**Background**
Many owners of large lawns want a machine that mows by itself, but will not bury a boundary wire. We need a camera-guided robotic lawn mower for the home, running on an 18 V battery. We make garden machines and assemble them by hand at benches.

**Goals**
- Cover a 3,000 m² lawn in two days of twelve daylight hours.
- Mow for three hours on a charge.
- Cut at any height from 25 to 75 mm, set from the owner's phone.
- Climb a 40 % slope.
- Feel a touch from any side at mowing speed, and take no damage from it.
- Stop the blades within 2 s when a person presses a stop control on top or lifts the machine, even if the software has hung.
- Keep the blades' path at least 100 mm inside the machine's outer edge.

**Constraints**
- At most 850 mm long, 550 mm wide and 360 mm high, and at most 17 kg.
- IP56: it stands out in rain and is hosed down. 5 to 40 °C, in full sun.
- The charging dock exists. Its two rails are 40 mm apart between centres, their tops 50 mm above the ground, and they supply 21 V at up to 8 A.
- The guide handle, used to walk the machine round a new lawn, exists too. It needs two 16 mm sockets, 118 mm apart, on top.
- Room for an optional theft tracker, out of sight.
- A dealer changes battery, wheels and blades with hand tools.
- 10,000 machines a year, at a factory cost below €480.
- No mould may have more than two slides.

**Design reasoning**

**What the lawn asks**

I start with area. At 0.4 m/s a 250 mm cut passes 0.25 × 0.4 × 3,600 = 360 m² an hour. I write off a third for overlap and turning, which leaves 240. With three hours' mowing and up to an hour and a half of charging, a twelve-hour day holds about eight hours' work, so 1,900 m². Two days give 3,800 m². A 350 mm cut would still leave 100 mm each side in a 550 mm machine, but it takes 40 % more grass per metre and therefore more blade power, for area I don't need. I stay at 250.

The slope sets the drive. At 15 kg, a 40 % slope pulls back with 55 N, and I allow 14 N for rolling in grass. On 250 mm wheels that is 69 × 0.125 / 2 = 4.3 Nm each. A 42 mm planetary gearmotor rated at 5 Nm, 15 peak, covers it, and its 46 rpm gives 0.6 m/s.

Four driven wheels would grip better. But each motor with its brake and shaft weighs 1.05 kg, so two more bring me to 17.1 kg before their housings, which is over the limit, and they add cost as well. So: two driven wheels at the rear, two passive casters at the front, the cutter between, and the battery low behind the axle, where it loads the driven wheels. The gearmotors lie in line across the machine. Each is 138 mm long behind its flange, 28 mm of it brake, so both fit between the wheels with room for leads.

Without brakes, shorted windings would let the machine creep on a slope, and switched off it could roll. The slope asks 55 × 0.125 / 2 = 3.4 Nm a wheel straight up, and more of one wheel when the machine stands aslant: 6.9 Nm if that wheel holds everything. So each motor has a spring-applied brake of 0.1 Nm at its back end, which through the 100:1 gearbox holds 10 Nm at the wheel without current. The controller releases the brakes for driving and for walking with the guide handle. Switched off, the machine can't be rolled on its driven wheels.

The wheel shaft runs in two 6001 bearings in a die-cast housing. The tread's outer edge is 45 mm beyond the middle of the outer bearing. All 15 kg standing there gives 6.6 Nm at that bearing, or 39 MPa in the 12 mm shaft, and 4.6 Nm where the shaft's 10 mm hexagon begins, or 44 MPa. The bearings slide onto the shaft with retaining compound, so no pressing force passes through the gearbox.

**Raising a spinning disc out of a sealed box**

Electronics, motors and battery need IP56. I could seal each in a box of its own, but one tub with one lid needs one long seal, a 5.5 mm sponge cord squeezed to 3.6 mm by 14 screws, and small gaskets at the openings. Both halves are glass-filled polypropylene, which is stiff and takes up next to no water.

The cut height is set by phone, so it needs a motor. A plain swinging arm 200 mm long would tilt the disc 9° each way over ±32 mm. I use a straight slide instead: a moulded cup carries the blade motor on two 8 mm steel rods, and a stepper with a Tr8 × 2 screw moves it. The screw holds its place without current. The moving parts weigh under 2 kg, so about 20 N. They hang 73 mm from the rods and press on the guides: at a friction of 0.3 the screw pushes about 47 N of its rated 100. The bellows' pull comes on top and is still to be worked out. A rubber bellows closes the gap between cup and floor. The cup is PBT, which does not swell, so its guides keep their spacing.

The guides are 36 mm long with 0.1 mm of play. At the far blade tip, 198 mm from the rods, that allows 0.55 mm of sag. I accept it.

The disc carries four 0.6 mm razor blades on shoulder screws. They swing back from a stone where a fixed bar would hit it with the whole disc behind it. The motor gives 0.3 Nm at 2,850 rpm, 90 W.

**Being touched, lifted and stopped**

A bumper with switches would feel only the nose. I float the whole shell on four rubber posts, 14 N/mm together, and read two magnets in it through the lid with three-axis Hall sensors. In a frontal hit at 0.4 m/s the shell stops and about 12 kg of chassis runs on. That is 0.96 J, so the posts give about 12 mm at 165 N, and 13 mm is there. Forward and sideways the shell has only 3.5 mm before walls on the chassis stop it, which keeps it off cameras and tyres. Backing into a wall uses that short way, so the controller backs at 0.1 m/s at most: 12 × 0.1² / 2 = 0.06 J, and 3.5 mm takes 0.086 J.

For lifting, each caster's stem slides 10 mm down when its wheel hangs free, and takes a magnet away from a Hall switch. The stop button has two magnets, each over a sensor of its own. Either button channel, or both casters down, opens a relay that feeds all drives. The same event shorts the motor windings, brakes the disc and lets the springs close the wheel brakes. No software is in that path.

**Eyes, heat and energy**

Four cameras look front, left, right and rear, from 238 to 268 mm above the lawn. Housing, carrier and bezel are the same at all four, so cost decides for one set of tools instead of several fitted shapes. Two sonars flank the front lens.

The vision processor gives off 6 W in a closed box. A fan would only stir the air inside. A black die-cast spreader with nine fins has about 0.07 m², and I estimate 15 K over that air.

Ten 21700 cells, five in series and two in parallel, hold 10 × 3.6 × 4 = 144 Wh. Three hours therefore allow 48 W on average. Processor and cameras take 9 W of it, the two wheel brakes 2.5 W while they are held released at half voltage, and most of the rest goes to the blades and wheels.

**Making ten thousand**

At this volume plastics are moulded, aluminium is die-cast and sheet is stamped. The shell's panels are ASA, which stands sun. A shell in one piece could not be two colours, so it is split into a body, a camera surround, a roof ring, tail covers, a bumper and skirts, all screwed from below. A scraped skirt is replaced alone. Long mouldings scatter, so the screw seats between the large panels have 0.8 mm of play. No mould has more than two slides: the tub has one for each wheel pad, the rear skirt one for each wheel arch, the caster fork one for each leg. The four camera recesses would take a slide each if they were closed on top, so they open upward.

The wheel is polypropylene with the tyre moulded over it. Its hub is cast aluminium, since it takes the motor's hexagon.

**Leads, assembly and service**

The charging leads and most of the sensor leads run along the tub's walls in moulded forks. The camera leads pass the lid in grommets. The blade motor's lead has a loop for the lift. Leads to the lid have 150 mm to spare, so it can be raised and unplugged.

The small fittings and the rods go into the tub first. Cutter with bellows, bridge with stepper, wheel drives, casters and main board follow. The lid is built separately with its cameras and console, then screwed down. Battery, shield and disc go in from below, then the shell goes on, and the wheels last.

A dealer removes eight hexagon screws and the cover, then two screws, and draws the battery out until its plugs show. A wheel comes off with three bolts behind a cap, a blade with one screw.

**Check against the brief**

- Area: 3,800 m² in two days by calculation; to be tested.
- Three hours: to be tested. It holds only at 48 W average, the wheel brakes' 2.5 W included; tall wet grass shortens it. That empties the cells, so the draw of blades and wheels must be worked out with a reserve for the way to the dock.
- Cut height: travel met, 19 to 83 mm where 25 to 75 are asked; the lift's force stays open until the bellows' pull is known. A radio to take the setting from the phone isn't specified yet and must be added.
- Slope: torque met, 4.3 of 5 Nm; holding torque met by calculation, 10 Nm a wheel where one alone would need 6.9; grip to be tested, driving and parked. Before that, the centre of mass must give the load on the driven wheels, which is least with the nose downhill.
- Touch: missed where a thin object meets only the side of a wheel, which the shell does not cover, or where one lower than about 50 mm, or 95 mm at the tail, passes under the hem; elsewhere to be tested. The frontal hit leaves about 1 mm in hand, and backing into a wall at 0.1 m/s about 0.5 mm, if the wheels stop driving at first contact. A turn swings the nose sideways into the same 3.5 mm, so trials must show how fast the machine may turn. Each wheel needs a removable cover hung from the shell; the width limit leaves 25 mm a side. Its fixings on the skirts, and a shape that doesn't pack with grass, are still to be worked out. The tail's hem must come down as far as slopes allow, and the cameras must stop the machine for a hand, foot or animal lower than the hem; both need trials. The shell hides the ground close behind the tail, so the controller lets the machine back only over ground that the cameras have just seen clear. What the grass hides stays unfelt.
- Blade stop: the 2 s are to be tested. Lifting is missed in two cases: raised by the tail or by one side alone, at least one caster stays loaded, so the lift switches do not open the relay. One caster alone must not, since it drops in any dip. A switch at each of the four posts must open it when the shell is pulled up; trials must show that bumps do not trip them, and that a hand under the tail always pulls the shell.
- Blade distance: met, 120 mm with the shell pushed fully aside, against 100.
- Size: met, 760 × 500 × 326 mm within 850 × 550 × 360. Mass: 15 kg estimated against 17, of which the drawn parts with the wheel brakes take 13.9 kg, and leads and board components the rest. The wheel covers come on top; to be weighed with them.
- IP56, and 5 to 40 °C in sun: to be tested. The temperature of the air in the closed box must be worked out first, for the processor and the cells.
- Dock: met on level ground. The bumper clears the rails by 5 mm, and two leaf springs 40 mm apart ride up on them.
- Handle: met, two 16 mm sockets 118 mm apart, outside the console's sealed part.
- Tracker: a drained pocket under each tail cover, out of sight and about 16 mm deep at its middle. Whether that is enough isn't shown; the buyer must name the tracker's size.
- Service: met for battery, wheels and blades. The lens bezels snap on for good, so a scratched glass costs a bezel.
- Slides: met, two at most.
- Cost: not costed, so the €480 isn't shown; parts, tools and bench time must be added up before release. Two driven wheels, the repeated camera set and the fanless cooling serve it; the two wheel brakes add to it.

The model below doesn't have the wheel covers, the lower tail hem, the switches at the posts or the radio yet. I hold its release until these are made and have passed their trials, and so have the cameras' stop for what is lower than the hem, the backing and turning speeds, the cameras' check of the ground behind the tail, and the wheel brakes.

design.py (build123d, millimetres) builds the pieces and their assembly, and ends with product, the parts list, where each made piece names the folder of its shop programs. Its other words: bodies: what moves as one, the first standing still; joins: how the copies of a body hold; joints: a tree, each at 0 in the pose drawn; holds_by: the pair that keeps a setting, or hand, or load; lifted: off the floor for this move; stops: copies that meet at the end of a range; couples: gears, screws, belts and cables; rolls: how it runs on the floor; springs: their two ends; cables: drawn only; order: each copy with the way it comes from, and how far; show: about six seconds of the product at work; along: threaded on before the wire is fixed; yearly: how many are made in a year; spec: the ratings, loads, sizes and flows of such a product; drives: what moves each axis; unit: two parts of one bought reducer or screw. Part 1 of 4:

FILE: design.py
"""Camera-guided robotic lawn mower. The nose points to -y, the left side to +x; y = 0 is the drive axle."""
import functools
import math
from itertools import accumulate

from build123d import *


def tan(degrees):
    return math.tan(math.radians(degrees))


def polar(radius, degrees):
    return radius * math.cos(math.radians(degrees)), radius * math.sin(math.radians(degrees))


def circle_of(count, radius, first=0):
    return [polar(radius, first + 360 * k / count) for k in range(count)]


def both(points):
    """The points and their mirror images in x."""
    return [*points, *((-p[0], *p[1:]) for p in reversed(points) if p[0])]


def four(x, y):
    return [(x, y), (-x, y), (-x, -y), (x, -y)]


def oblong(x0, x1, y0, y1, r=0):
    return [(x1, y0, r), (x1, y1, r), (x0, y1, r), (x0, y0, r)]


WALL = 3.0
THIN = 2.0
DRAFT = 1.5
BORE_DRAFT = 0.6
SHUT_OFF = 3.2  # lean of an edge along which a mould's halves shut on each other
COVE, ROOT = WALL / 2, 0.8  # radius of the inside corner between two walls, and at the root of a thinner one
GLUE, GRIP = 0.1, 0.05  # play of a bonded seat, interference of a reamed one
GAP = 0.5  # between the panels of the shell

# The shell's character lines, left half, from the middle of the nose to the middle of the tail: one row a station.
# Lower body: skirt's hem, skirt's shoulder, body's lower edge, flank crease
BODY_LINES = [
    ((0, -551, 55), (0, -548, 101), (0, -543, 108), (0, -541, 125), (0, -537, 130)),
    ((50, -550, 55), (50, -547, 101), (50, -542, 108), (48, -540, 125), (47, -536, 130)),
    ((86, -546, 55), (85, -543, 102), (84, -538, 109), (82, -536, 126), (80, -532, 131)),
    ((119, -537, 55), (117, -534, 108), (115, -529, 114), (113, -527, 133), (110, -522, 138)),
    ((160, -518, 55), (158, -515, 120), (155, -510, 126), (152, -507, 147), (148, -501, 152)),
    ((197, -491, 55), (195, -489, 132), (191, -485, 138), (186, -482, 163), (182, -474, 169)),
    ((222, -465, 54), (219, -464, 139), (214, -461, 144), (210, -460, 175), (203, -453, 183)),
    ((235, -435, 52), (231, -434, 128), (227, -433, 133), (222, -431, 184), (214, -426, 196)),
    ((242, -388, 50), (240, -386, 98), (236, -385, 101), (229, -378, 194), (220, -374, 208)),
    ((246, -310, 49), (244, -310, 95), (240, -310, 98), (235, -305, 207), (226, -300, 221)),
    ((248, -225, 48), (246, -225, 94), (242, -225, 97), (237, -215, 220), (228, -215, 231)),
    ((249, -128, 47), (247, -133, 93), (243, -133, 96), (238, -122, 234), (228, -126, 241)),
    ((262, -95, 70), (260, -95, 172), (256, -95, 175), (241, -87, 252), (219, -90, 255)),
    ((262, -45, 84), (259, -45, 217), (255, -45, 220), (242, -45, 262), (214, -45, 264)),
    ((260, 0, 88), (256, 0, 229), (252, 0, 232), (243, 0, 266), (212, 0, 268)),
    ((258, 40, 88), (254, 40, 229), (250, 40, 232), (243, 40, 263), (213, 40, 265)),
    ((257, 75, 86), (249, 75, 220), (248, 75, 224), (242, 75, 252), (217, 75, 254)),
    ((254, 100, 85), (243, 100, 217), (244, 100, 221), (241, 100, 238), (225, 100, 240)),
    ((240, 148, 85), (228, 144, 214), (232, 146, 217), (230, 145, 234), (222, 141, 237)),
    ((213, 184, 88), (206, 178, 211), (209, 181, 214), (208, 180, 231), (202, 174, 236)),
    ((166, 203, 92), (164, 199, 208), (165, 203, 211), (165, 202, 228), (161, 194, 233)),
    ((90, 209, 95), (90, 205, 202), (90, 209, 205), (90, 208, 222), (88, 200, 226)),
    ((0, 209, 95), (0, 205, 199), (0, 209, 202), (0, 208, 219), (0, 200, 223)),
]
# Upper body: foot of the wheel arch, foot of the camera surround, its bulge, lower and inner edge of the roof ring
ROOF_LINES = [
    ((0, -534, 133), (0, -531, 136), 15, (0, -407, 269), (0, -352, 288)),
    ((46, -533, 133), (45, -530, 136), 15, (33, -406, 269), (24, -351, 288)),
    ((78, -529, 134), (76, -526, 137), 14, (57, -403, 271), (42, -347, 289)),
    ((106, -518, 141), (103, -514, 143), 12, (76, -396, 273), (55, -342, 290)),
    ((143, -493, 155), (138, -486, 157), 10, (96, -381, 274), (68, -333, 292)),
    ((176, -463, 173), (169, -452, 176), 7, (114, -359, 276), (80, -317, 294)),
    ((194, -445, 185), (184, -436, 186), 5, (123, -344, 278), (86, -304, 295)),
    ((204, -418, 196), (193, -410, 194), 3, (131, -325, 280), (91, -288, 297)),
    ((207, -370, 204), (196, -368, 199), 2, (136, -300, 282), (94, -268, 299)),
    ((210, -296, 215), (195, -292, 210), 2, (139, -245, 285), (97, -225, 302)),
    ((210, -213, 226), (194, -211, 222), 2, (141, -185, 288), (99, -180, 306)),
    ((208, -126, 236), (193, -126, 233), 2, (142, -125, 291), (101, -130, 310)),
    ((203, -90, 240), (192, -88, 237), 2, (142, -97, 292), (102, -107, 312)),
    ((200, -45, 245), (191, -45, 242), 2, (142, -60, 294), (103, -79, 314)),
    ((198, 0, 246), (188, 0, 244), 2, (141, -22, 296), (103, -54, 316)),
    ((198, 40, 245), (180, 37, 244), 2, (137, 9, 297), (100, -35, 317)),
    ((202, 73, 242), (164, 66, 244), 2, (126, 31, 298), (92, -24, 319)),
    ((208, 98, 241), (146, 83, 244), 2, (112, 43, 298), (82, -19, 320)),
    ((196, 128, 241), (121, 95, 243), 2, (93, 51, 299), (69, -16, 321)),
    ((175, 154, 241), (95, 103, 243), 2, (72, 55, 299), (54, -15, 321)),
    ((138, 170, 239), (66, 107, 242), 2, (50, 57, 299), (38, -14, 321)),
    ((75, 172, 234), (34, 109, 242), 2, (26, 58, 299), (20, -14, 321)),
    ((0, 172, 231), (0, 109, 242), 2, (0, 58, 299), (0, -14, 321)),
]
SPANS = (0, 8, 11, 17, 22)  # stations between which the lines run smooth: nose, bumper's end, both ends of the wheel arch, tail
SKIRT_KINKS, ARCH_KINKS = (8, 11, 17), (11, 17)
FLANGES = {"skirt": 14, "body": 18, "surround": 18}  # ledges on which the next panel stands
CREASES, CREASE_ROUND = {"bumper": (1, 2), "body": (1, 2, 4), "surround": (2,)}, 1.2  # lines that are rounded on a panel's back, and the round's reach to each side
GATE_STATIONS, GATE_NOTCH = {"body": (8, 14), "surround": (6, 14)}, 12  # notches in a ledge, where the mould's spokes are cut off
ROOF_BEVEL = (5, 6)
ROOF_CROWN = [2] * 13 + [2.5, 3, 4] + [5] * 7
ARCH = [(-142, 30), (-137, 100), (-133, 150), (-126, 185), (-115, 208), (-92, 229), (-54, 246), (-10, 252), (33, 250), (62, 239), (83, 225), (109, 190), (125, 150), (129, 117)]
ARCH_FOOT = (120, 70)
ARCH_X = 228
BUMPER_SEAM = [(-390, 260), (-381, 96), (-312, 52), (-310, 20)]
BUMPER_STEPS = (10, 0.4), (6, 1.1)  # the bumper's face steps back over its hem and again under its shoulder: distance from that edge, and depth
TIP_FLANGE, TIP_FLANGE_T = [(231.5, -390), (250, -390), (250, -322), (241.5, -322)], 2.4  # along the seam inside each tip of the bumper, seen from above
NOSE_SEAM, SEAM_GROOVE = both([(0, -507.5, 400), (42, -506, 100), (73, -502, 30), (104, -474, 2), (90, -450, 2)]), (1.2, 0.5)  # under the front recess, seen from above; width and depth
SKIRT_END = [(-129, 20), (-137, 110)]
TAIL_COVER = [(150, 112, 4), (221, 112, 4), (218, 139, 20), (198, 171, 40), (159, 190, 40), (106, 192, 4)]
TAIL_FLOOR = 222  # a tracker pocket under each tail cover
TAIL_SCREWS = [(143, 168), (198, 128)]
TAIL_DRAINS, DRAIN_D = [(122, 182), (212, 120)], 5  # let rain out at both ends of each pocket
# Screws between the panels, from below: station, distance inside the rim, height of the seat above it
SEATS = {
    "bumper": [(1, 15, 7), (5, 17, 11), (7, 18, 42)],
    "side": [(8.6, 21, 94), (10.6, 21, 121)],
    "rear": [(17, 14, 3), (21.2, 14, 3)],
    "body": [(2, 20, 7), (6, 21, 3), (9, 20, 6), (13, 20, 5), (15.5, 20, 5), (18, 20, 5)],
    "surround": [(2, 21, 1), (8, 20, 1), (11, 20, 2), (15, 20, 2), (20, 20, 2)],
}
SEAT_D, SEAT_FLOOR, SEAT_PILOT = 13, 2.5, 1.2
SEAT_PLAY = 0.8  # round each boss and screw: two long mouldings differ by up to 0.6 between their farthest seats
TALL_TOWER, CRADLE = 40, (32, 1.2)  # a tower over this height stands in a cradle on the body's flank: its depth, and its wall at the mouth
# Thread-forming screws: head, height of head, pilot hole, boss, clearance hole
TAPPING = {2.2: (4.2, 1.8, 1.75, 5.0, 2.6), 2.9: (5.5, 2.4, 2.3, 6.2, 3.3), 3.5: (6.6, 2.9, 2.7, 7.5, 4.0), 4.2: (8.0, 3.5, 3.3, 8.8, 4.7)}
SHELL_POSTS = [(204, -285), (172, 140)]
BUFFER_D, BUFFER_H, BUFFER_STUD, BUFFER_PLATE, BUFFER_NUT = 20, 30, 18, 2, 6  # 14 N/mm in shear together: a collision at 0.4 m/s takes 164 N and 11.7 of the shell's 13 mm
SHELL_PLAY, SHELL_STOP = 3.5, (2.1, 32)  # the shell's travel forward and aside, and the wall that ends it at each post: thickness at the top, and height
POST_INSERT = (7, 12)  # heat-set insert M6
GUSSET = (1.8, 25, 28)  # fore and aft of each post: thickness at the root, reach, height
SHELL_MAGNETS = [(0, -440), (0, 143)]  # each over a three-axis sensor, which sees 0.4 mT for each mm that the shell is pushed back or aside
MAGNET_D, MAGNET_H, MAGNET_Z = 10, 5, 177
# Camera recesses: turn about z, inner and outer section (depth, then across and height), and the brow seen from above
RECESSES = {
    "front": (0, (-355, [(-124, 330), (-118, 219, 10), (-106, 210, 10), (106, 210, 10), (118, 219, 10), (124, 330)]), (-510, [(-137, 330), (-132, 222, 25), (-100, 187, 25), (100, 187, 25), (132, 222, 25), (137, 330)]), [(-150, -320), (-121, -369), (-98, -396), (-58, -413), (0, -417), (58, -413), (98, -396), (121, -369), (150, -320)], 262),
    "left": (90, (-140, [(-254, 330), (-249, 241, 10), (-226, 227, 10), (-100, 243, 10), (-78, 254, 10), (-74, 330)]), (-215, [(-272, 330), (-267, 241, 15), (-226, 224, 15), (-100, 240, 15), (-68, 254, 15), (-62, 330)]), [(-290, -149), (-165, -153), (-40, -154)], 277),
    "rear": (180, (-40, [(-80, 330), (-76, 262), (-62, 247), (62, 247), (76, 262), (80, 330)]), (-130, [(-98, 330), (-94, 262), (-66, 246), (66, 246), (94, 262), (98, 330)]), [(-115, -53), (-60, -61), (0, -63), (60, -61), (115, -53)], 290),
}
BAFFLES = [((123, -371), (123, -338), 200), ((155, -73), (127, -73), 243)]  # walls that carry a recess's cheek on inward: ends and lower edge

# Drive wheels; their pieces are drawn about the axle, with z the distance from the mower's middle
AXLE_Z = 125
WHEEL_PHASE = 11
SPOKES, LUGS = 6, 18
WHEEL_FACE, WHEEL_BACK, WHEEL_SEAT, WHEEL_FLOOR = 246, 205, 224, 228
RING_Z, RING_T, RING_D, RING_BORE, CAP_D, CAP_TOP = 243, 2.3, 84, 72.6, 77, 249.5
CAP_HOOKS, CAP_HOOK_W = 4, 6  # spring arms behind the cap
SPOKE_R, SPOKE_W = 104, 48
TYRE_BED = [(98, WHEEL_FACE), (98.4, 241), (105, 241), (112.5, 229), (113.3, WHEEL_BACK)]
TYRE_TREAD = [(116, WHEEL_BACK), (118.5, 210), (119, 219), (118, 231), (111.5, 243), (107, WHEEL_FACE)]
OUTER_LUG = [(116, 218.5), (AXLE_Z, 218.5, 1), (AXLE_Z - 0.5, 236, 3), (113, 238)]
INNER_LUG = [(116, 208), (AXLE_Z - 0.3, 209, 3), (AXLE_Z, 219.5, 1), (116, 219.5)]
SHOULDER_RIB = [(114, 230), (121.5, 232), (114, 244.5, 2), (108.5, 245)]
LUG_W, SHOULDER_RIB_W = 6, 3
# Pockets in the wheel's face: turn, mouth, floor and depth
WHEEL_POCKETS = [
    (0, [(52, -8), (72, -19), (96, -16), (96, 16), (72, 19), (52, 8)], [(67, -4), (73, -10), (79, -8), (79, 8), (73, 10), (67, 4)], 11),
    (30, [(75, -13), (93, -25), (96.5, -9), (96.5, 9), (93, 25), (75, 13)], [(78, -11), (84, -15), (86, -6), (86, 6), (84, 15), (78, 11)], 13),
]
WHEEL_BOLTS = circle_of(3, 22, 30)  # M5
HUB_D, HUB_FLANGE_D, HUB_FLANGE_T, HUB_BOSS_T, HEXAGON = 20, 58, 4, 9, 10
# Wheel drive: pad on the chassis, gasket, gearmotor's flange, axle housing
PAD_X, GASKET_T, GASKET_SEATED, FOAM_T, FOAM_SEATED = 164, 1.6, 1.25, 3, 2
DRIVE_X = PAD_X + GASKET_SEATED
DRIVE_FLANGE = oblong(-31, 31, -31, 31, 7)
DRIVE_FLANGE_T, DRIVE_SCREWS = 3.75, four(24, 24)
GEARMOTOR_D, GEARBOX_L, GEARMOTOR_L, AXLE_D = 42, 52, 138, 12
BRAKE_D, BRAKE_L = 37, 28  # spring-applied, at the motor's back end: its 0.1 Nm hold 10 Nm at the wheel
AXLE_PLAY = 0.03  # the shaft is f7: the bearings slide onto it, and no press loads the gearbox
HOUSING_X, HOUSING_T, HOUSING_END = DRIVE_X + DRIVE_FLANGE_T, 4, 203
B6001, B608, SHAFT_SEAL = (12, 17.1, 28, 8), (8, 12.5, 22, 7), (12, 22, 7)
AXLE_RING, AXLE_GLAND = (28, 1.5), (32, 1.15)  # O-ring between motor flange and housing, and its recess
BEARING_STOP, SHAFT_END = 195, WHEEL_FLOOR - 0.5
GLAND_X = HOUSING_X + AXLE_GLAND[1]
HOUSING_BORE = [(AXLE_GLAND[0] / 2, HOUSING_X), (AXLE_GLAND[0] / 2, GLAND_X), (B6001[2] / 2 + 0.5, GLAND_X), (B6001[2] / 2, GLAND_X + 0.5),
                (B6001[2] / 2, BEARING_STOP), (SHAFT_SEAL[1] / 2, BEARING_STOP), (SHAFT_SEAL[1] / 2, HOUSING_END)]  # N7 for the 6001 bearings, H8 for the seal

# Casters, drawn about the swivel
CASTER, TRAIL, CASTER_R, CASTER_HALF_W = (154, -385), 29, 42, 22
FORK_TOP, FORK_CROWN, FORK_INSIDE, FORK_OUTSIDE, FORK_Y = 106, 4, 23.4, 27.8, (-14, 42)
SLEEVE_D, SLEEVE_L, AXLE_FACE, CASTER_PIN = 10, 48, 26.8, 26
STEM_Z, STEM_COLLAR, CLIP_GROOVE, SWIVEL_FLANGE = (91, 178.5), (12, 3), (7, 1), (25, 1.5)
CASTER_DROP, STEM_PLAY = 10, 0.05  # a lifted mower's stems slide down through their bearings, and take their magnets away from the lift sensors
LIFT_SENSOR, LIFT_SENSOR_Z, LIFT_SENSOR_SCREWS = (19, 28.6, 6.4), STEM_Z[1] + 2, [(-10, -8), (-10, 8)]
SENSOR_EAR, SENSOR_GROMMETS = oblong(-38, -5.5, -13, 13, 3), both([(88, -413)])
WASHER_M6 = (6.4, 12, 1.6)  # ISO 7089

# Chassis
TUB = both([(80, -456, 20), (118, -412, 20), (118, -340, 20), (150, -296, 20), (150, 160, 24)])
FLOOR_Z, BAY_Z, BAY_Y, SHELF_Z, SEAL_Z, LID_Z = 112, 65, -45, 160, 164.4, 168
BUFFER_TOP, TUBE_Z, CLIP_Z = SHELF_Z + BUFFER_H, FLOOR_Z + SWIVEL_FLANGE[1], SHELF_Z + SWIVEL_FLANGE[1] + CASTER_DROP
SWIVEL_SPACER = (8.2, 12, SHELF_Z + SWIVEL_FLANGE[1] - FLOOR_Z - 2 * B608[3])  # between the inner rings
LID_SCREWS = [((62, -466), (62, -455)), ((128, -352), (117, -352)), ((160, -255), (149, -255)), ((160, -155), (149, -155)), ((160, -58), (149, -58)), ((160, 75), (149, 75)), ((85, 170), (85, 159))]
FRONT_WING = [(110, -407), (172, -404, 18), (176, -335, 20), (220, -297, 12), (220, -268, 12), (110, -268)]
REAR_WING = [(140, 122), (189, 122, 14), (189, 157, 14), (135, 157)]
SEAL_GROOVE, SEAL_CORD, SEAL_CORD_Z = (1, -4), 5.5, (SEAL_Z + LID_Z) / 2  # a sponge cord, wider than its groove so that it stays in; squeezed 35%, it pushes with 0.3 N/mm
SEAL_LIP = (2.3, 5.5, 13)  # thickness, and depth outside and inside: the deep lip keeps the lid from bowing between its screws
SWITCH_AT, SWITCH_HOLE, VENT_AT, VENT_HOLE = (121, 100), 23, (-121, 100), 12
GROMMET, BIG_GROMMET = (8, 11, [0]), (12, 15, [-2, 2])  # hole, outside, and where the leads pass
LEAD_D = 3
CABLE_FORKS = [(-136, -265, 132, LEAD_D), (-136, -110, 140, LEAD_D), (122, -245, 146, 4), (-122, -270, 148, 4)]  # place, and width of the slot
TIER = both([(68, -403, 25), (108, -378, 12), (108, -336, 20), (140, -292, 20), (140, 58, 20)])
TOWER = both([(60, -350, 25), (95, -302, 25), (95, 8, 22)])
TOWER_Z, TIER_SLOPE = 275, 4
DUCT, DUCT_Z = oblong(-41, 41, 40, 107, 10), 192  # over the battery's leads

# Cameras: the middle of each lens's face, and the turn about z; their pieces are drawn with z looking out and y up
CAMERAS = {"front": ((0, -408, 238), 0), "left": ((146, -168, 255), 90), "right": ((-146, -168, 255), -90), "rear": ((0, 62, 268), 180)}
CAMERA_CASE = oblong(-57, 57, -18, 18, 14)
CASE_FACE, CASE_RIM, CASE_FLAT, CASE_SLANT, CASE_WALL = -8, -24.75, 21, 7, 2.4
BEZEL_D, BEZEL_BORE, BEZEL_NOTCHES, NECK_D, GLASS_Z = 40, 28, 6, 34, -3.3
GLASS_D, GLASS_T, GLASS_RING = 32, 1.5, (27, 1.5)
SNAP_TRAVEL = 0.25  # the bezel can be pushed this far past its catch, against the O-ring under the glass
CASE_REBATE, HONEYCOMB = (1.4, 0.7), (2.2, 3, 0.2)  # round the housing's face: width and depth; on the lamp windows: across flats, pitch and depth
LAMP_WINDOW = [(50, -13.5, 1.5), (54.5, 0, 22), (50, 13.5, 1.5), (44, 13.5, 1.5), (38, 0, 18), (44, -13.5, 1.5)]
CASE_SCREWS, CASE_STOPS, MODULE_SCREWS, MODULE_Z = four(29, 11.5), four(22.5, 11.5), [(-16, 0), (16, 0)], -18
CARRIER_T, CARRIER_BEND, CARRIER_Z, CARRIER_W, CARRIER_TOP, CARRIER_FOOT, CARRIER_TOE = 3, 4, -26, 142, 19, -30, -10
FOOT_SCREWS, BAR_SCREWS = [(-64, -15.5), (64, -15.5)], [(-65.5, 0), (65.5, 0)]
SENSOR_BAR, BAR_FACE = oblong(-95, 95, -21.5, 21.5, 12), -19.5
BAR_BEAD, BAR_WING, WING_RIBS, SONAR_KEY = (1.6, 0.8), oblong(93.5, 110, -12, 12, 1), (-6.5, 0, 6.5), (4, 12)
APRON, APRON_Y, APRON_SLOPE = [(0, 13, 200), (60, 3, 60), (92, -22, 6)], (-31, -20.5), 10  # over the carrier's foot: its outline from above, its hem and its top at the bar
SONARS, SONAR_D, SONAR_Z = [(-80.5, 0), (80.5, 0)], 15.5, (-27, -15)

# Console
DECK = both([(58, -354, 70), (99, -308, 70), (113, -7, 42)])
DECK_BEVEL = (8, 1.1)  # on its front edge, over which the roof ring slides in a collision: length and drop
DECK_T, DECK_SKIRT = 2.5, both([(54, -338, 22), (87, -296, 22), (87, -16, 16)])
CONSOLE = both([(39, -325, 12), (70, -290, 25), (76, -44, 12), (47, -20, 10)])
CONSOLE_TOP = both([(27, -303, 8), (50, -279, 15), (55, -50, 8), (42, -28, 6)])
CONSOLE_BEVEL, HOOD_END, COVER_Y, COVER_T, PANEL_T = 5.5, -181, (-178, -66.5), 2.6, 1.2
FINGER_NOTCH = (-100, 6)
HOOD_SCREWS = both([(28, -278), (46, -215)])
HINGE_Y, HINGE_Z, HINGE_PIN, HINGE_ARM, HINGE_SADDLE = -188, 309, 4, (11, 35), (35.5, 39.5)
GOOSENECK = [(-2, 0), (-1.8, -11.2, 2), (8, -11.2, 3), (11.8, -6.5), (13.2, -2), (13.3, 5.5), (10.2, 5.5), (9.8, -1), (9.2, -4.6), (6.8, -8), (2.1, -8), (2, 0)]
HINGE_TAIL, TAIL_STOPS = (11.5, 3.2), (-7, 0, 7)  # the tail ahead of the pin meets three ribs of the deck when the cover stands upright
CATCH, CATCH_GAP = (48, -76, 309.5), 0.5  # a pair of magnets keeps the cover shut
STOP = both([(75, -65, 2), (76, -44, 11), (47, -20.5, 10)])
STOP_TOP = both([(55, -59, 2), (57, -46, 6), (42, -27, 6)])
STOP_Z, STOP_BEVEL, STOP_TRAVEL = 325.5, 7, 3
STOP_STEMS, STEM_D, STEM_GUIDE = both([(50, -47)]), 6.6, (299, 309.5)
STOP_MAGNETS, STOP_MAGNET_Z = both([(34.5, -47)]), 312.5  # either stops the mower after 1 mm; a press on the button's very end sinks the nearer one by 2
STOP_SPRING = {"wire": 0.7, "outer": 10, "active_coils": 5, "free_length": 18, "fitted_length": 12}
SMALL_MAGNET = (6, 3)
KEYPAD, KEYPAD_Z = oblong(-41, 41, -165, -76, 6), 308
KEYS = [(x, y) for y in (-135, -108) for x in (-20, 0, 20)]
KEYPAD_LAMPS = [(-10, -88), (10, -88)]
FILM, FILM_T, KEY_WINDOW = oblong(-39, 39, -163, -78, 4), 0.18, 16  # the film lies 0.1 over the switches and spans a window round each: 3.5 N a key
HANDLE_SOCKETS, HANDLE_D, DECK_SCREWS, KEYPAD_LEAD = both([(59, -122)]), 16, both([(59, -150), (59, -90)]), (14, -153)


def keypad_well(g=0):
    """The sealed room under the keypad, which takes in the deck's screws, grown by g."""
    wide, narrow, convex, concave = 68 + g, 43 + g, 7 + g, 3 - g
    return both([(wide, -168 - g, convex), (wide, -141 + g, convex), (narrow, -141 + g, concave), (narrow, -99 - g, concave), (wide, -99 - g, convex), (wide, -81 + g, convex), (narrow, -81 + g, concave), (narrow, -23 + g, convex)])


# Cutter, drawn about the spindle at a cut of 51, the middle of its travel
CUTTER_Y, CUT_HEIGHT, LIFT = -185, 51, 32
BLADE_L, BLADE_W, BLADE_T, BLADE_HOLE, BLADE_TAIL, BLADE_BEVEL = 35, 18, 0.6, 6.3, 8.3, 20  # the common razor blade
BLADE_PIVOTS, DISC_R, DISC_Z, DISC_SEAT = circle_of(4, 98), 107, 52.4, 61
DISC_SCREWS, BLADE_HUB_Z, BLADE_HUB_FLANGE, SPINDLE_D, KEY = circle_of(3, 17, 60), (57, 74), 46, 10, (3, 12, 59.5)
CUP_Z, CUP_FLOOR, CUP_R, CUP_TOP = 76, 3.5, 42, 186
BLADE_MOTOR, MOTOR_PILOT, MOTOR_SCREWS, SHIELD_SCREWS = (57, 72), 22, circle_of(4, 19, 45), circle_of(3, 35.5, 90)
MOTOR_RING, MOTOR_GLAND = (48, 2), (2.6, 1.55)  # O-ring under the motor, outside its screws; width and depth of its groove
SHIELD_R, SHIELD_HEM = 134, 53
COLLAR_D, FLOOR_COLLAR_D, COLLAR_H, BELLOWS_R, FOLDS = 99, 132, 8.5, 62, 3  # the lower cuff lies outside the folds, so that its clamp is crimped from above
CUP_WING = [(-30, -30), (-56, -64, 8), (-56, -84, 8), (-9, -113, 6), (9, -113, 6), (56, -84, 8), (56, -64, 8), (30, -30)]
RODS, ROD_D, ROD_Z, ROD_SEAT = both([(45, -73)]), 8, (117, 228), 128
GUIDE_D, GUIDE_Z = ROD_D + 0.1, (ROD_SEAT + LIFT, ROD_Z[1] - LIFT)  # the overhanging cutter leans on one side of this play
LEAD_SCREW, NUT_SCREWS, STEPPER_SCREWS = (0, -77), circle_of(4, 8, 45), four(15.5, 15.5)  # NEMA 17
BRIDGE_T, BRIDGE_W, BRIDGE_LEG, BRIDGE_TOE, BRIDGE_SCREWS = 1.5, 44, 64.5, 85, four(77, 12)
HOME_MAGNET = (0, -103, 172)
MOTOR_Z, BELLOWS_Z, CUFF_T = CUP_Z + CUP_FLOOR, (FLOOR_Z + WALL, CUP_TOP - WALL), 1.6
ROD_THREAD, BLADE_LAND, CLAMP_W = 9, 0.1, 5
BLADE_INSERT = (5, 6)  # heat-set insert M4
KEYWAY_TO = SPINDLE_D / 2 + 1.4  # DIN 6885 for a 3 x 3 key

# Battery and charge port
BATTERY_Y, CELL, CELL_SHOULDER, CELL_Z, CELL_PITCH = 95, (21.2, 70), 1, 72, 23  # 21700 cells
CELLS = [(k * CELL_PITCH, s * CELL_PITCH / 2) for k in range(-2, 3) for s in (-1, 1)]
BATTERY_BAY, BAY_ROOF, BAY_WINDOW = oblong(-80, 80, -34, 34, 8), 160.5, oblong(-40, 40, -12, 12, 8)
BATTERY_COVER, COVER_SCREWS = oblong(-98, 98, -52, 52, 10), four(89, 43) + four(30, 43)
HOLDER_EARS, HOLDER_POSTS, HOLDER_POST_H, LINK, LINK_T = [(67, 12), (-67, -12)], four(46, 20.5), 5, 33, 0.3
HOLDER_HALF = [(59.5, -25, 4), (59.5, 1.5, 3), (74, 1.5, 3), (74, 25, 4)]  # one end of the holder's plate, with its ear
EAR_RIBS, BAY_RIBS = (7.8, 8), four(54.5, 25.1)  # to each side of the ear's screw, and their depth; the bay's ribs guide both holders
CELL_COVER, CELL_WINDOW, DIMPLE_D = 0.9, 10, 6  # the holder covers each cell's shoulder, and a dimple of the link reaches the pole through a window
BATTERY_PAD, BATTERY_PAD_T = oblong(-38, 38, -9, 9, 3), 9.5  # under the pack; the cover squeezes it to 7, so that it carries the cells
THERMISTOR_WELL, WELL_D, THERMISTOR_TURNS, THERMISTOR_LEADS = (-CELL_PITCH / 2, 0), 6, (45, 225), [(1.3, -1.3), (1.3, 1.3)]  # between four cells
THERMISTOR, THERMISTOR_Z = (5, 18, 0.5), CELL_Z + 26
PACK_TOP, COVER_TOP, COVER_COLLAR = CELL_Z + CELL[1] + THIN, BAY_Z - FOAM_SEATED, 8
PACK_POLES, CELL_TAPS = 2.5, [(-34.5, 13), (-11.5, 23), (11.5, 2), (34.5, 23)]  # half the pitch of an XT30 plug; wire pads on the pack board
LINK_X, TAB_X, TAB_W = (-1.5 * CELL_PITCH, 0.5 * CELL_PITCH), 2 * CELL_PITCH, 10
LINK_DIMPLES, TAB_DIMPLES = four(CELL_PITCH / 2, CELL_PITCH / 2), [(0, -CELL_PITCH / 2), (0, CELL_PITCH / 2)]
PORT_Y, PORT, PORT_Z, PORT_SCREWS = -415, oblong(-40, 40, -24, 50, 8), 58, both([(50, 13)])
CONTACT_X, CONTACT_W, CONTACT_T, CONTACT_BEND, CONTACT_Y, CONTACT_TAB, CONTACT_SCREW = 20, 14, 0.6, 2.4, -16, 10, -7
CONTACT_LEAF, CONTACT_TAIL = (40, -17), (7, 30)  # length and slope. The dock's rails are 50 high: they pass under the bumper and lift each leaf by 4, with 5 N
CONTACT_LINE = [(CONTACT_Y, CONTACT_TAB), (CONTACT_Y, 0), (0, 0), polar(*CONTACT_LEAF), tuple(a + b for a, b in zip(polar(*CONTACT_LEAF), polar(*CONTACT_TAIL)))]

# Boards: size, mounting holes and their diameter
BOARD_T = 1.6
BOARDS = {
    "main": ((200, 120), [(x, y) for x in (-92, 0, 92) for y in (-53, 53)], 4.0),
    "vision": ((140, 90), four(40, 30), 4.0),
    "keypad": ((74, 130), [(x, y) for x in (-30, 30) for y in (-57, 9, 57)], 2.6),
    "pack": ((104, 52), HOLDER_POSTS, 2.6),
    "hall": ((50, 16), [(-10, 0), (10, 0)], 3.3),
}
MAIN_BOARD_AT, VISION_BOARD_AT, KEYPAD_BOARD_AT, SHELL_SENSOR_Z = (0, -20, 160), (0, -70, 256), (0, -95, 300.5), 159
# The sockets on each board
PLUGS = {
    "main": {"battery": (28, 50), "pack data": (-28, 52), "switch": (72, 50), "charge": (-72, 50), "left wheel": (90, 0), "right wheel": (-90, 0), "blade": (-28, -50), "stepper": (24, -52),
             "home": (70, -52), "front shell": (-72, -52), "rear shell": (-50, 52), "keypad": (46, -52), "vision": (-51, -52), "left caster": (94, -24), "right caster": (-94, -24)},
    "vision": {"front": (-61, -33), "left sonar": (-61, -11), "left": (-61, 11), "rear": (-61, 33), "right sonar": (61, -33), "right": (61, -11), "main": (61, 24)},
    "keypad": {"main": (KEYPAD_LEAD[0], KEYPAD_LEAD[1] - KEYPAD_BOARD_AT[1])},
    "pack": {"battery": (28, 0), "pack data": (-28, 0)},
    "hall": {"main": (20.5, 0)},
}
PROCESSOR, PAD_T, SPREADER, SPREADER_Z = (40, 4.5), 1.5, oblong(-48, 48, -42, 68, 6), 248.8  # the thermal pad is squeezed to 1.1
FINS, FIN_Y, FIN_H = (-46, -30, -20, -10, 0, 10, 20, 30, 46), (-36, 62), 26  # 0.07 m2 of black surface: 6 W lift it 15 K over the air in the chassis

# Flat gaskets: outside, inside, holes and their diameter, thickness. Each is squeezed up to a hard stop: foam by 33%, rubber by 22%
GASKET_EYES = [(25.2, 14.8, 1), (25.2, 7.7, 3.3), (32.8, 7.7, 3.3), (32.8, 14.8, 1), (53.5, 14.8, 10.5)]  # round the camera housing's screws
GASKETS = {
    "battery": (BATTERY_COVER, BATTERY_BAY, COVER_SCREWS, COVER_COLLAR + 0.4, FOAM_T),
    "console": (keypad_well(1.5), keypad_well(-4), (), 0, FOAM_T),
    "drive": (DRIVE_FLANGE, GEARMOTOR_D + 1, DRIVE_SCREWS, TAPPING[4.2][3] + 0.6, GASKET_T),
    "camera": (CAMERA_CASE, both([(x, -y, r) for x, y, r in GASKET_EYES] + GASKET_EYES[::-1]), CASE_SCREWS, 3, GASKET_T),
}


# ---------------------------------------------------------------- plain drafted bodies

def outline(corners, z=0, grow=0):
    """A closed wire through corners (x, y) or (x, y, radius), counter-clockwise, moved outward by grow; z is a height, or a slope's height at y."""
    flat, runs, high = [Vector(c[0], c[1]) for c in corners], [], lambda p: Vector(p.X, p.Y, z(p.Y) if callable(z) else z)
    for k, here in enumerate(flat):
        come, go = (here - flat[k - 1]).normalized(), (flat[(k + 1) % len(flat)] - here).normalized()
        turn = math.atan2(come.cross(go).Z, come.dot(go))
        out = Vector(come.Y + go.Y, -come.X - go.X).normalized()
        tip = here + out * (grow / math.cos(turn / 2))
        r = max(corners[k][2] + math.copysign(1, turn) * grow, 0.3) if len(corners[k]) > 2 and corners[k][2] else 0
        leg = r * abs(math.tan(turn / 2))
        runs.append((tip - come * leg, tip - out * math.copysign(r / math.cos(turn / 2) - r, turn), tip + go * leg) if r else (tip,))
    edges, runs = [], [[high(p) for p in run] for run in runs]
    for run, after in zip(runs, runs[1:] + runs[:1]):
        edges += [Edge.make_three_point_arc(*run)] if len(run) > 1 else []
        edges.append(Edge.make_line(run[-1], after[0]))
    return Wire(edges)


def stack(corners, *levels):
    """A ruled body through the outline at each (z, grow)."""
    return Solid.make_loft([outline(corners, z, grow) for z, grow in levels], True)


def block(corners, z0, z1, draft=DRAFT, grow=0):
    """A prism that has its outline at z0 and narrows toward z1."""
    if not draft:
        return Solid.extrude(Face(outline(corners, z0, grow)), (0, 0, z1 - z0))
    return stack(corners, (z0, grow), (z1, grow - abs(z1 - z0) * tan(draft)))


def post(at, d, z0, z1, draft=0):
    """A round boss or hole of diameter d at z0 that narrows toward z1; a negative draft widens it."""
    base, length = Plane((at[0], at[1], z0), x_dir=(1, 0, 0), z_dir=(0, 0, z1 - z0)), abs(z1 - z0)
    return Solid.make_cone(d / 2, d / 2 - length * tan(draft), length, base) if draft else Solid.make_cylinder(d / 2, length, base)


def brick(x0, x1, y0, y1, z0, z1):
    return Solid.make_box(abs(x1 - x0), abs(y1 - y0), abs(z1 - z0), Plane((min(x0, x1), min(y0, y1), min(z0, z1))))


def turned(profile, at=(0, 0)):
    """A body of revolution about z from (radius, z) or (radius, z, corner radius)."""
    return Pos(*at) * Solid.revolve(Face(Plane.XZ * outline(profile)), 360, Axis.Z)


def across(corners, x0, x1):
    """A side view (y, z) drawn out from x0 to x1."""
    return Solid.extrude(Face(Plane.YZ * outline(corners, x0)), (x1 - x0, 0, 0))


def rib(a, b, thickness, z0, z1, draft=BORE_DRAFT):
    """A rib from a to b in plan, of that thickness at its root z0."""
    way = (Vector(*b) - Vector(*a)).normalized()
    side = Vector(-way.Y, way.X) * (thickness / 2)
    return block([tuple(p)[:2] for p in (Vector(*a) - side, Vector(*b) - side, Vector(*b) + side, Vector(*a) + side)], z0, z1, draft)


def sharp_edges(body, hollow, where):
    """The body's inside corners if hollow, or else its outside edges, as far as where() takes their middles."""
    sides = {}
    for face in body.faces():
        for edge in face.edges():
            sides.setdefault(edge, []).append(face)
    breaks = {edge: faces[0].normal_at(edge @ 0.5) - faces[-1].normal_at(edge @ 0.5) for edge, faces in sides.items() if where(edge @ 0.5)}
    return [edge for edge, step in breaks.items() if step.length > 0.5 and body.is_inside(edge @ 0.5 + step * 0.05) == hollow]


def coved(body, radius, where=lambda p: True):
    """The body with that radius in its inside corners."""
    body = body.solid()
    return body.fillet(radius, sharp_edges(body, True, where))


def rounded(body, radius, where):
    """The body with that radius on its outside edges."""
    body = body.solid()
    return body.fillet(radius, sharp_edges(body, False, where))


def mirrored(shape):
    return shape.mirror(Plane.YZ)


def join(*bodies):
    """Adds the bodies to the piece that is being built."""
    add(list(bodies), clean=False)


def take(*bodies):
    """Cuts the bodies out of the piece that is being built."""
    add(list(bodies), clean=False, mode=Mode.SUBTRACT)


# ---------------------------------------------------------------- the shell's skin

HEM, SHOULDER, EDGE, CREASE, CREST = ([Vector(row[k]) for row in BODY_LINES] for k in range(5))
ARCH_BASE, FOOT, EAVE, ROOF_EDGE = ([Vector(row[k]) for row in ROOF_LINES] for k in (0, 1, 3, 4))
STEPS = [0, *accumulate(((a - b).length + (c - d).length) / 2 for a, b, c, d in zip(CREASE, CREASE[1:], FOOT, FOOT[1:]))]
UP = Vector(0, 0, 1)


def heading(line, k, side=0):
    """The line's rate at station k: from both neighbours, or from the one on that side."""
    rate = lambda i: (line[i + 1] - line[i]) / (STEPS[i + 1] - STEPS[i])
    if k in (0, len(line) - 1):
        return Vector(rate(min(k, len(line) - 2)).X, 0, 0)
    if side:
        return rate(k if side > 0 else k - 1)
    before, after = STEPS[k] - STEPS[k - 1], STEPS[k + 1] - STEPS[k]
    return (rate(k - 1) * after + rate(k) * before) / (before + after)


def inward(line, k):
    way = heading(line, k)
    return Vector(-way.Y, way.X).normalized()


def moved_in(line, by, rise=0):
    return [p + inward(line, k) * by + UP * rise for k, p in enumerate(line)]


def loop(line, kinks=()):
    """The closed wire of a character line, round both sides, with corners at those stations."""
    spans, flip = list(zip(SPANS, SPANS[1:])), lambda p, s=1: Vector(-s * p.X, s * p.Y, s * p.Z)
    ends = [[heading(line, a, a in kinks), heading(line, b, -(b in kinks))] for a, b in spans]
    left = [Edge.make_spline(line[a:b + 1], ways, parameters=STEPS[a:b + 1], scale=False) for (a, b), ways in zip(spans, ends)]
    right = [Edge.make_spline([flip(p) for p in line[a:b + 1]][::-1], [flip(w, -1) for w in ways[::-1]], parameters=[STEPS[-1] - s for s in STEPS[a:b + 1]][::-1], scale=False) for (a, b), ways in zip(spans, ends)]
    return Wire(left + right[::-1])


@functools.cache
def panel_lines(name):
    """A panel's lines from its lower rim to its inner edge, the corners of each, and the first of three that form one crowned face."""
    if name == "skirt":
        top = [e if e.Y < 0 else Vector(s.X, s.Y, e.Z) + inward(SHOULDER, k) * 3 for k, (e, s) in enumerate(zip(EDGE, SHOULDER))]
        return [HEM, SHOULDER, top, moved_in(top, FLANGES[name])], [ARCH_KINKS] + [SKIRT_KINKS] * 3, None
    if name == "body":
        return [moved_in(EDGE, 0, GAP), CREASE, CREST, ARCH_BASE, FOOT, moved_in(FOOT, FLANGES[name])], [SKIRT_KINKS] + [ARCH_KINKS] * 3 + [()] * 2, None
    if name == "surround":
        middle = [(a + b) / 2 - inward(FOOT, k) * ROOF_LINES[k][2] for k, (a, b) in enumerate(zip(FOOT, EAVE))]
        return [moved_in(FOOT, 0, GAP), middle, EAVE, moved_in(EAVE, FLANGES[name])], [()] * 4, 0
    bevel = moved_in(EAVE, *ROOF_BEVEL)
    return [moved_in(EAVE, 0, GAP), bevel, [(a + b) / 2 + UP * crown for a, b, crown in zip(bevel, ROOF_EDGE, ROOF_CROWN)], ROOF_EDGE], [()] * 4, 1


def lines_at(name, depth):
    """The panel's lines at that depth under its outer face."""
    lines, out = panel_lines(name)[0], []
    for j, line in enumerate(lines):
        row = []
        for k, p in enumerate(line):
            normals = [heading(line, k).cross(lines[i + 1][k] - lines[i][k]).normalized() for i in (j - 1, j) if 0 <= i < len(lines) - 1]
            if len(normals) == 2:
                row.append(p - (normals[0] + normals[1]) * (depth / (1 + normals[0].dot(normals[1]))))
            else:
                way = inward(line, k) if j == 0 else -UP
                row.append(p - way * (depth / way.dot(normals[0])))
        out.append(row)
    return out


def round_in(before, crease, after):
    """The three lines of the round that takes a crease's place."""
    a, b = ([p + (q - p).normalized() * min(CREASE_ROUND, (q - p).length / 3) for p, q in zip(crease, line)] for line in (before, after))
    return a, [p / 2 + (q + r) / 4 for p, q, r in zip(crease, a, b)], b


def sheet(name, lines, creases=()):
    """The faces between a panel's lines, with a round in those creases, and its wires."""
    _, kinks, crowned = panel_lines(name)
    rows = [[loop(line, kinks[j]) for line in (round_in(*lines[j - 1:j + 2]) if j in creases else [lines[j]])] for j in range(len(lines))]
    faces, j = [face for j in creases for face in Shell.make_loft(rows[j], False).faces()], 0
    while j < len(rows) - 1:
        span = 2 if j == crowned else 1
        faces += Shell.make_loft([rows[j][-1], *(row[0] for row in rows[j + 1:j + span + 1])], span == 1).faces()
        j += span
    return faces, [row[0] for row in rows]


def between(*wires):
    return [f for pair in zip(wires, wires[1:]) for f in Shell.make_loft(pair, True).faces()]


def closed(faces):
    solid = Solid(Shell(faces))
    return solid if solid.volume > 0 else Solid(solid.wrapped.Complemented())


@functools.cache
def panel(name, creases=()):
    """The plain wall of a shell panel, all round, with those creases rounded on its back."""
    (outer, a), (inner, b) = sheet(name, lines_at(name, 0)), sheet(name, lines_at(name, WALL), creases)
    return closed(outer + inner + between(a[0], b[0]) + between(a[-1], b[-1]))


def filled(name, lines, apron):
    """The solid under a panel's lines: closed over the middle, and by the wires of apron from its rim down to a level floor."""
    faces, wires = sheet(name, lines)
    ledge = [p + (Vector(0, -150, p.Z) - p).normalized() * 30 for p in lines[-1]]
    middle = loop([Vector(p.X / 3, p.Y / 3 - 100, ledge[len(ledge) // 2].Z) for p in ledge])
    return closed(faces + between(wires[0], *apron) + between(wires[-1], loop(ledge, panel_lines(name)[1][-1]), middle) + [Face(apron[-1]), Face(middle)])


@functools.cache
def under(name, depth):
    """All that lies under a panel, up to that depth below its outer face."""
    lines = lines_at(name, depth)
    return filled(name, lines, [loop([Vector(p.X, p.Y, 0) for p in lines[0]], panel_lines(name)[1][0])])


def wheel_arch(grow=0, x0=ARCH_X):
    """The opening over the left wheel."""
    points = [Vector(x0, y, z) + Vector(0, y, max(z - AXLE_Z, 0)).normalized() * grow for y, z in ARCH]
    foot = [points[-1], Vector(x0, ARCH_FOOT[0] + grow, ARCH_FOOT[1]), Vector(x0, ARCH_FOOT[0] + grow, points[0].Z), points[0]]
    side = Face(Wire([Edge.make_spline(points), *(Edge.make_line(a, b) for a, b in zip(foot, foot[1:]))]))
    return Solid.extrude(side, (130, 0, 0))


def recess(name, grow=0, back=0):
    """A camera recess, open upward; grow moves its cheeks and sill outward, back moves its back wall forward."""
    if name == "right":
        return mirrored(recess("left", grow, back))
    turn, inner, outer, brow, brow_z = RECESSES[name]
    scoop = Solid.make_loft([Plane.XZ * outline(corners, -y + way * grow, grow) for (y, corners), way in ((inner, -1), (outer, 1))], True)
    walls, line = [], [Vector(x, y - back) for x, y in brow]
    ways = [(b - a).normalized() for a, b in zip(line[:1] + line, line[1:] + line[-1:])]
    for z in (150, 350):
        points = [p + Vector(-way.Y, way.X) * (z - brow_z) * tan(SHUT_OFF) + UP * z for p, way in zip(line, ways)]
        rear = [points[-1], Vector(points[-1].X, 50, z), Vector(points[0].X, 50, z), points[0]]
        walls.append(Wire([Edge.make_spline(points), *(Edge.make_line(a, b) for a, b in zip(rear, rear[1:]))]))
    return Rot(Z=turn) * (scoop - Solid.make_loft(walls, True)).solid()


def seats(name):
    """Where the screws of a panel join it to the one above: x, y, z of the seat and its height over the ledge."""
    line, out = panel_lines("skirt")[0][2] if name in ("bumper", "side", "rear") else FOOT if name == "body" else EAVE, []
    for station, inside, rise in SEATS[name]:
        k, t = int(station), station % 1
        out.append((*(round(v) for v in (line[k] + inward(line, k) * inside) * (1 - t) + (line[k + 1] + inward(line, k + 1) * inside) * t + UP * rise), rise))
    return out if name == "side" else both(out)


def gates(name):
    """The places on a ledge's inner edge at which a ring-shaped panel is filled."""
    return both([tuple(round(v) for v in panel_lines(name)[0][-1][k]) for k in GATE_STATIONS[name]])


def gate_notches(name):
    return [post(p, GATE_NOTCH, p[2] - 9, p[2] + 6) for p in gates(name)]


def tower_d(seat):
    """The diameter of a screw tower's top; tall towers are stouter."""
    return SEAT_D + seat[3] // 20


def tower(seat, inside=0, top=SEAT_PILOT):
    """A screw tower's body, or the room that far inside it."""
    return post(seat, tower_d(seat) - 2 * inside, seat[2] + top, seat[2] - seat[3] - 14, -1)


def add_seats(name, kind):
    """Hollow towers on a panel's ledge, each with a pilot for the boss above and a floor for the screw's head."""
    hole, recess_r = (3.5 + SEAT_PLAY) / 2, (TAPPING[3.5][3] + SEAT_PLAY) / 2
    pilot = [(0, -4), (hole, -4), (hole, 0), (recess_r, 0), (recess_r + 0.1, 2), (0, 2)]
    join(*Compound([tower(seat) for seat in seats(kind)]).cut(under(name, 2.2)).solids())
    take(*[tower(seat, 2.2, -SEAT_FLOOR).fuse(Pos(*seat[:3]) * turned(pilot)) for seat in seats(kind)])


def add_bosses(name, screwed, socketed=()):
    """Cored bosses that hang from a panel: for screws at (x, y, z), and with a plain seat of a diameter and depth at (x, y, z, d, depth)."""
    _, _, pilot, boss, _ = TAPPING[3.5]
    outside = [post(p, boss, p[2], p[2] + 75, -1) for p in screwed] + [post(p, p[3] + 4.5, p[2], p[2] + 75, -1) for p in socketed]
    inside = [post(p, pilot, p[2] - 0.1, p[2] + 75, BORE_DRAFT) for p in screwed] + [Pos(*p[:3]) * turned(socket(*p[3:], 75)) for p in socketed]
    join(*(Compound(outside) & under(name, 1.0)).solids())
    take(*(Compound(inside) & under(name, 1.9)).solids())


def socket(d, depth, length):
    """The section of a plain seat that opens downward at z = 0, with a lead-in and a core hole behind it."""
    return [(0, -0.1), (d / 2 + 0.4, -0.1), (d / 2, 0.3), (d / 2, depth), (d / 2 - 0.3, depth), (d / 2 - 0.3 - (length - depth) * tan(BORE_DRAFT), length), (0, length)]


# ---------------------------------------------------------------- shell

def behind_seam(shift):
    """The room of the side skirts: between the bumper's seam, moved rearward by shift, and the wheel arch."""
    return [*((y + shift, z + shift) for y, z in BUMPER_SEAM), *SKIRT_END, (SKIRT_END[-1][0], BUMPER_SEAM[0][1])]


def ahead_of_seam(shift):
    return [(-700, 20), *((y + shift, z + shift) for y, z in reversed(BUMPER_SEAM)), (-700, BUMPER_SEAM[0][1])]


def bumper_steps():
    """What the two steps take off the skirt's face."""
    (over_hem, shallow), (under_shoulder, deep) = BUMPER_STEPS
    low, high, top = ([p + (s - h).normalized() * by for p, h, s in zip(line, HEM, SHOULDER)] for line, by in ((HEM, over_hem), (SHOULDER, -under_shoulder), (SHOULDER, 6)))
    wires = [loop(moved_in(line, by), ARCH_KINKS if line is low else SKIRT_KINKS) for line, by in ((low, -3), (low, shallow), (high, shallow), (high, deep), (top, deep), (top, -3))]
    return closed(between(*wires, wires[0]))

def make_bumper():
    room = across(ahead_of_seam(-GAP / 2), -300, 300)
    flange = (block(TIP_FLANGE, 50, 110, 0) & under("skirt", 1.5) & room).cut(across(ahead_of_seam(-GAP / 2 - TIP_FLANGE_T), -300, 300))
    with BuildPart() as bumper:
        join(panel("skirt", CREASES["bumper"]) & room, flange, mirrored(flange))
        take(bumper_steps())
        add_seats("skirt", "bumper")
    return bumper.part


@functools.cache
def make_left_skirt():
    with BuildPart() as skirt:
        join(panel("skirt") & across(behind_seam(GAP / 2), 150, 300))
        add_seats("skirt", "side")
    return skirt.part


def make_right_skirt():
    with BuildPart() as skirt:
        add(make_left_skirt())
        mirror(about=Plane.YZ, mode=Mode.REPLACE)
    return skirt.part


def make_rear_skirt():
    arch = wheel_arch(x0=200)
    with BuildPart() as skirt:
        join(panel("skirt") & brick(-300, 300, 78, 300, 0, 300))
        take(arch, mirrored(arch))
        add_seats("skirt", "rear")
    return skirt.part


def tail_pocket(grow=0):
    return rounded(block(TAIL_COVER, TAIL_FLOOR - grow, 275, -DRAFT, grow), COVE + grow, lambda p: p.Z < TAIL_FLOOR + 1)


def post_gusset(x, y, z):
    """The ribs that carry a collision from the body into a post."""
    (thick, reach, height), foot = GUSSET, z + 3
    return Solid.make_loft([outline(oblong(x - t / 2, x + t / 2, y - r, y + r), h) for t, r, h in ((thick - 0.6, 5, foot), (thick + 0.2, reach, z + height + 2.5))], True)


def cradle(seat):
    """A U-shaped wall round a tower and a web over its top, both run into the left flank: they take a push on the skirt off the screw's boss."""
    (x, y, z, _), (depth, wall), play = seat, CRADLE, SEAT_PLAY / 2
    mouth, top, r = z + SEAT_PILOT - depth, z + depth, tower_d(seat) / 2 + depth * tan(1) + play
    plan, inboard = oblong(x - r, x + 4 * r, y - r, y + r, r - 0.2), brick(x - 2 * r, x, y - r, y + r, mouth - 1, z + SEAT_PILOT + play)
    web = rib((x - r - wall / 2, y), (x + 2 * r, y), wall, mouth, top, -BORE_DRAFT).cut(tower(seat, -play, SEAT_PILOT + play), inboard)
    return (block(plan, mouth, top, -BORE_DRAFT, wall) - block(plan, mouth, top, BORE_DRAFT)).fuse(web) & under("body", 1.4)


def body_moulding():
    front, rear = (both([(*p, BUFFER_TOP)]) for p in SHELL_POSTS)
    liner, arch = tail_pocket(2.6) & under("body", 1.0), wheel_arch()
    cradles = [cradle(seat) for seat in seats("bumper") + seats("side") if seat[0] > 0 and seat[3] > TALL_TOWER]
    with BuildPart() as body:
        join(panel("body", CREASES["body"]), liner, mirrored(liner), *[post(p, POST_INSERT[0] + 4.5, p[2], TAIL_FLOOR - 1, -1) for p in rear])
        join(*[post_gusset(*p) for p in rear], *(Compound([post_gusset(*p) for p in front]) & under("body", 1.4)).solids())
        join(*cradles, *map(mirrored, cradles))
        take(arch, mirrored(arch), tail_pocket(), mirrored(tail_pocket()))
        take(*[post(p, TAPPING[3.5][4], TAIL_FLOOR - 4, TAIL_FLOOR + 1) for p in both(TAIL_SCREWS)], *[Pos(*p) * turned(socket(*POST_INSERT, TAIL_FLOOR - 2.4 - p[2])) for p in rear])
        take(*[post(p, DRAIN_D, TAIL_FLOOR - 4, TAIL_FLOOR + 1) for p in both(TAIL_DRAINS)])
        add_seats("body", "body")
        add_bosses("body", seats("bumper") + both(seats("side")) + seats("rear"), [*((*p, *POST_INSERT) for p in front), (*SHELL_MAGNETS[1], MAGNET_Z, MAGNET_D + GLUE, MAGNET_H)])
    return body.part


def make_body():
    with BuildPart() as body:
        join(body_moulding())
        take(*gate_notches("body"))
    return body.part


@functools.cache
def make_left_tail_cover():
    with BuildPart() as cover:
        join(panel("body") & block(TAIL_COVER, TAIL_FLOOR, 275, 0, -0.3))
        add_bosses("body", [(*p, TAIL_FLOOR) for p in TAIL_SCREWS])
    return cover.part


def make_right_tail_cover():
    with BuildPart() as cover:
        add(make_left_tail_cover())
        mirror(about=Plane.YZ, mode=Mode.REPLACE)
    return cover.part


def nose_seam():
    width, depth = SEAM_GROOVE
    return ring(NOSE_SEAM, width / 2, -width / 2, 150, 215, 0).cut(under("surround", depth))


def surround_moulding():
    spot, baffles = SHELL_MAGNETS[0], [rib(a, b, 1.4, low, low + 85, -BORE_DRAFT) for a, b, low in BAFFLES]
    with BuildPart() as surround:
        join(panel("surround", CREASES["surround"]), *(Compound([recess(side, WALL, 1) for side in CAMERAS]) & under("surround", 1.0)).solids())
        join(*(Compound([*baffles, *map(mirrored, baffles)]) & under("surround", 1.2)).solids())
        join(post(spot, MAGNET_D + 4.5, MAGNET_Z, MAGNET_Z + 28, -1))
        take(*[recess(side) for side in CAMERAS], Pos(*spot, MAGNET_Z) * turned(socket(MAGNET_D + GLUE, MAGNET_H, 17)))
        take(nose_seam())
        add_seats("surround", "surround")
        add_bosses("surround", seats("body"))
    return surround.part


def make_surround():
    with BuildPart() as surround:
        join(surround_moulding())
        take(*gate_notches("surround"))
    return surround.part


def make_roof_ring():
    with BuildPart() as ring:
        join(panel("roof"))
        add_bosses("roof", seats("surround"))
    return ring.part


# ---------------------------------------------------------------- chassis

def shifted(points, dx, dy):
    return [(p[0] + dx, p[1] + dy, *p[2:]) for p in points]


def holes_of(board, at):
    return shifted(BOARDS[board][1], *at[:2])


def screw_bosses(size, places, tip, root, floor=1.8):
    """Cored bosses for thread-forming screws, from their tip to a wall whose far face lies at root."""
    way = math.copysign(1, root - tip)
    join(*[post(p, TAPPING[size][3], tip, root - way, -1) for p in places])
    take(*[post(p, TAPPING[size][2], tip - way * 0.1, root - way * floor, BORE_DRAFT) for p in places])


def blind_bosses(size, places, face, end, wider=0):
    """Closed bosses behind a wall, for screws that enter at its outer face."""
    way = math.copysign(1, end - face)
    join(*[post(p, TAPPING[size][3], end, face + way, -1) for p in places])
    take(*[post(p, TAPPING[size][2] + wider, face - way * 0.1, end - way * 2, BORE_DRAFT) for p in places])


def ring(corners, outer, inner, root, tip, draft=1):
    """A closed rib between two offsets of an outline."""
    return (block(corners, root, tip, draft, outer) - block(corners, root, tip, -draft, inner)).solid()


def collar_on(root, tip, d, thick):
    """A round wall of that outside diameter and thickness on a level face, with rounded roots."""
    r, lean, sunk = d / 2, abs(tip - root) * tan(BORE_DRAFT), root - math.copysign(1, tip - root)
    outer, inner = r + ROOT + 0.2, r - thick - ROOT - 0.2
    return turned([(inner, sunk), (outer, sunk), (outer, root), (r, root, ROOT), (r - lean, tip), (r - thick + lean, tip), (r - thick, root, ROOT), (inner, root)])


def tub(inside=0, top=SEAL_Z):
    """The lower chassis as a full body, or its room that far inside the walls."""
    step = [(-600, 0), (BAY_Y + inside + FLOOR_Z * tan(DRAFT), 0), (BAY_Y + inside, FLOOR_Z + inside, COVE + inside), (-600, FLOOR_Z + inside)]
    return rounded(block(TUB, top, BAY_Z + inside, grow=(top - SEAL_Z) * tan(DRAFT) - inside) - across(step, -200, 200), COVE + WALL - inside, lambda p: p.Z < SHELF_Z - 1)


def battery_bay(outside=0, low=BAY_Z - 1):
    return Pos(0, BATTERY_Y) * rounded(block(BATTERY_BAY, low, BAY_ROOF + outside, grow=outside), COVE + outside, lambda p: p.Z > PACK_TOP)


def pedestal(at, inside=0, sunk=1):
    """A hollow post under the main board, from the floor that it stands on."""
    top, foot, r = MAIN_BOARD_AT[2] - 11 - inside, (FLOOR_Z if at[1] < BAY_Y else BAY_Z) + sunk, 8.5 - inside
    return turned([(0, foot), (r + (top - foot) * tan(DRAFT), foot), (r, top, 4.2 - inside), (0, top)], at)


def on_axle(side):
    return Pos(0, 0, AXLE_Z) * Rot(Y=90 * side)


def drive_pad():
    """Collar, screw bosses with their ties, and holes for a wheel drive; the bosses pass the gasket and bear on the motor's flange."""
    root = TUB[3][0] - 2.5
    bosses = [post(p, TAPPING[4.2][3], DRIVE_X, root, -1) for p in DRIVE_SCREWS]
    ties = [rib(polar(23.5, a), polar(31, a), 2.4, root, PAD_X - 1) for a in range(45, 360, 90)]
    holes = [post(p, TAPPING[4.2][2], DRIVE_X + 0.1, root + 2, BORE_DRAFT) for p in DRIVE_SCREWS]
    return post((0, 0), GEARMOTOR_D + 8, PAD_X, root, -1), bosses + ties, [*holes, post((0, 0), GEARMOTOR_D + 0.6, root - 5, PAD_X + 1, -1)]


def shelves():
    """The left side's shelves and caster tube, and the ribs that tie them to the tub."""
    low, front = SHELF_Z - WALL, SHELL_POSTS[0]
    ribs = [rib((CASTER[0] - 11, CASTER[1] + dy), (114, CASTER[1] + 2 * dy), 2.6, low + 1, FLOOR_Z + 8) for dy in (-6, 6)]
    ribs += [rib((CASTER[0] - 3, CASTER[1] + 12), (132, -317), 2.4, low + 1, low - 25), rib((146, front[1]), (front[0] - 12, front[1]), 2.4, low + 1, low - 20)]
    return [*(block(wing, SHELF_Z, low, 0) for wing in (FRONT_WING, REAR_WING)), post(CASTER, B608[2] + 5.4, TUBE_Z, low + 1, -1), *ribs]
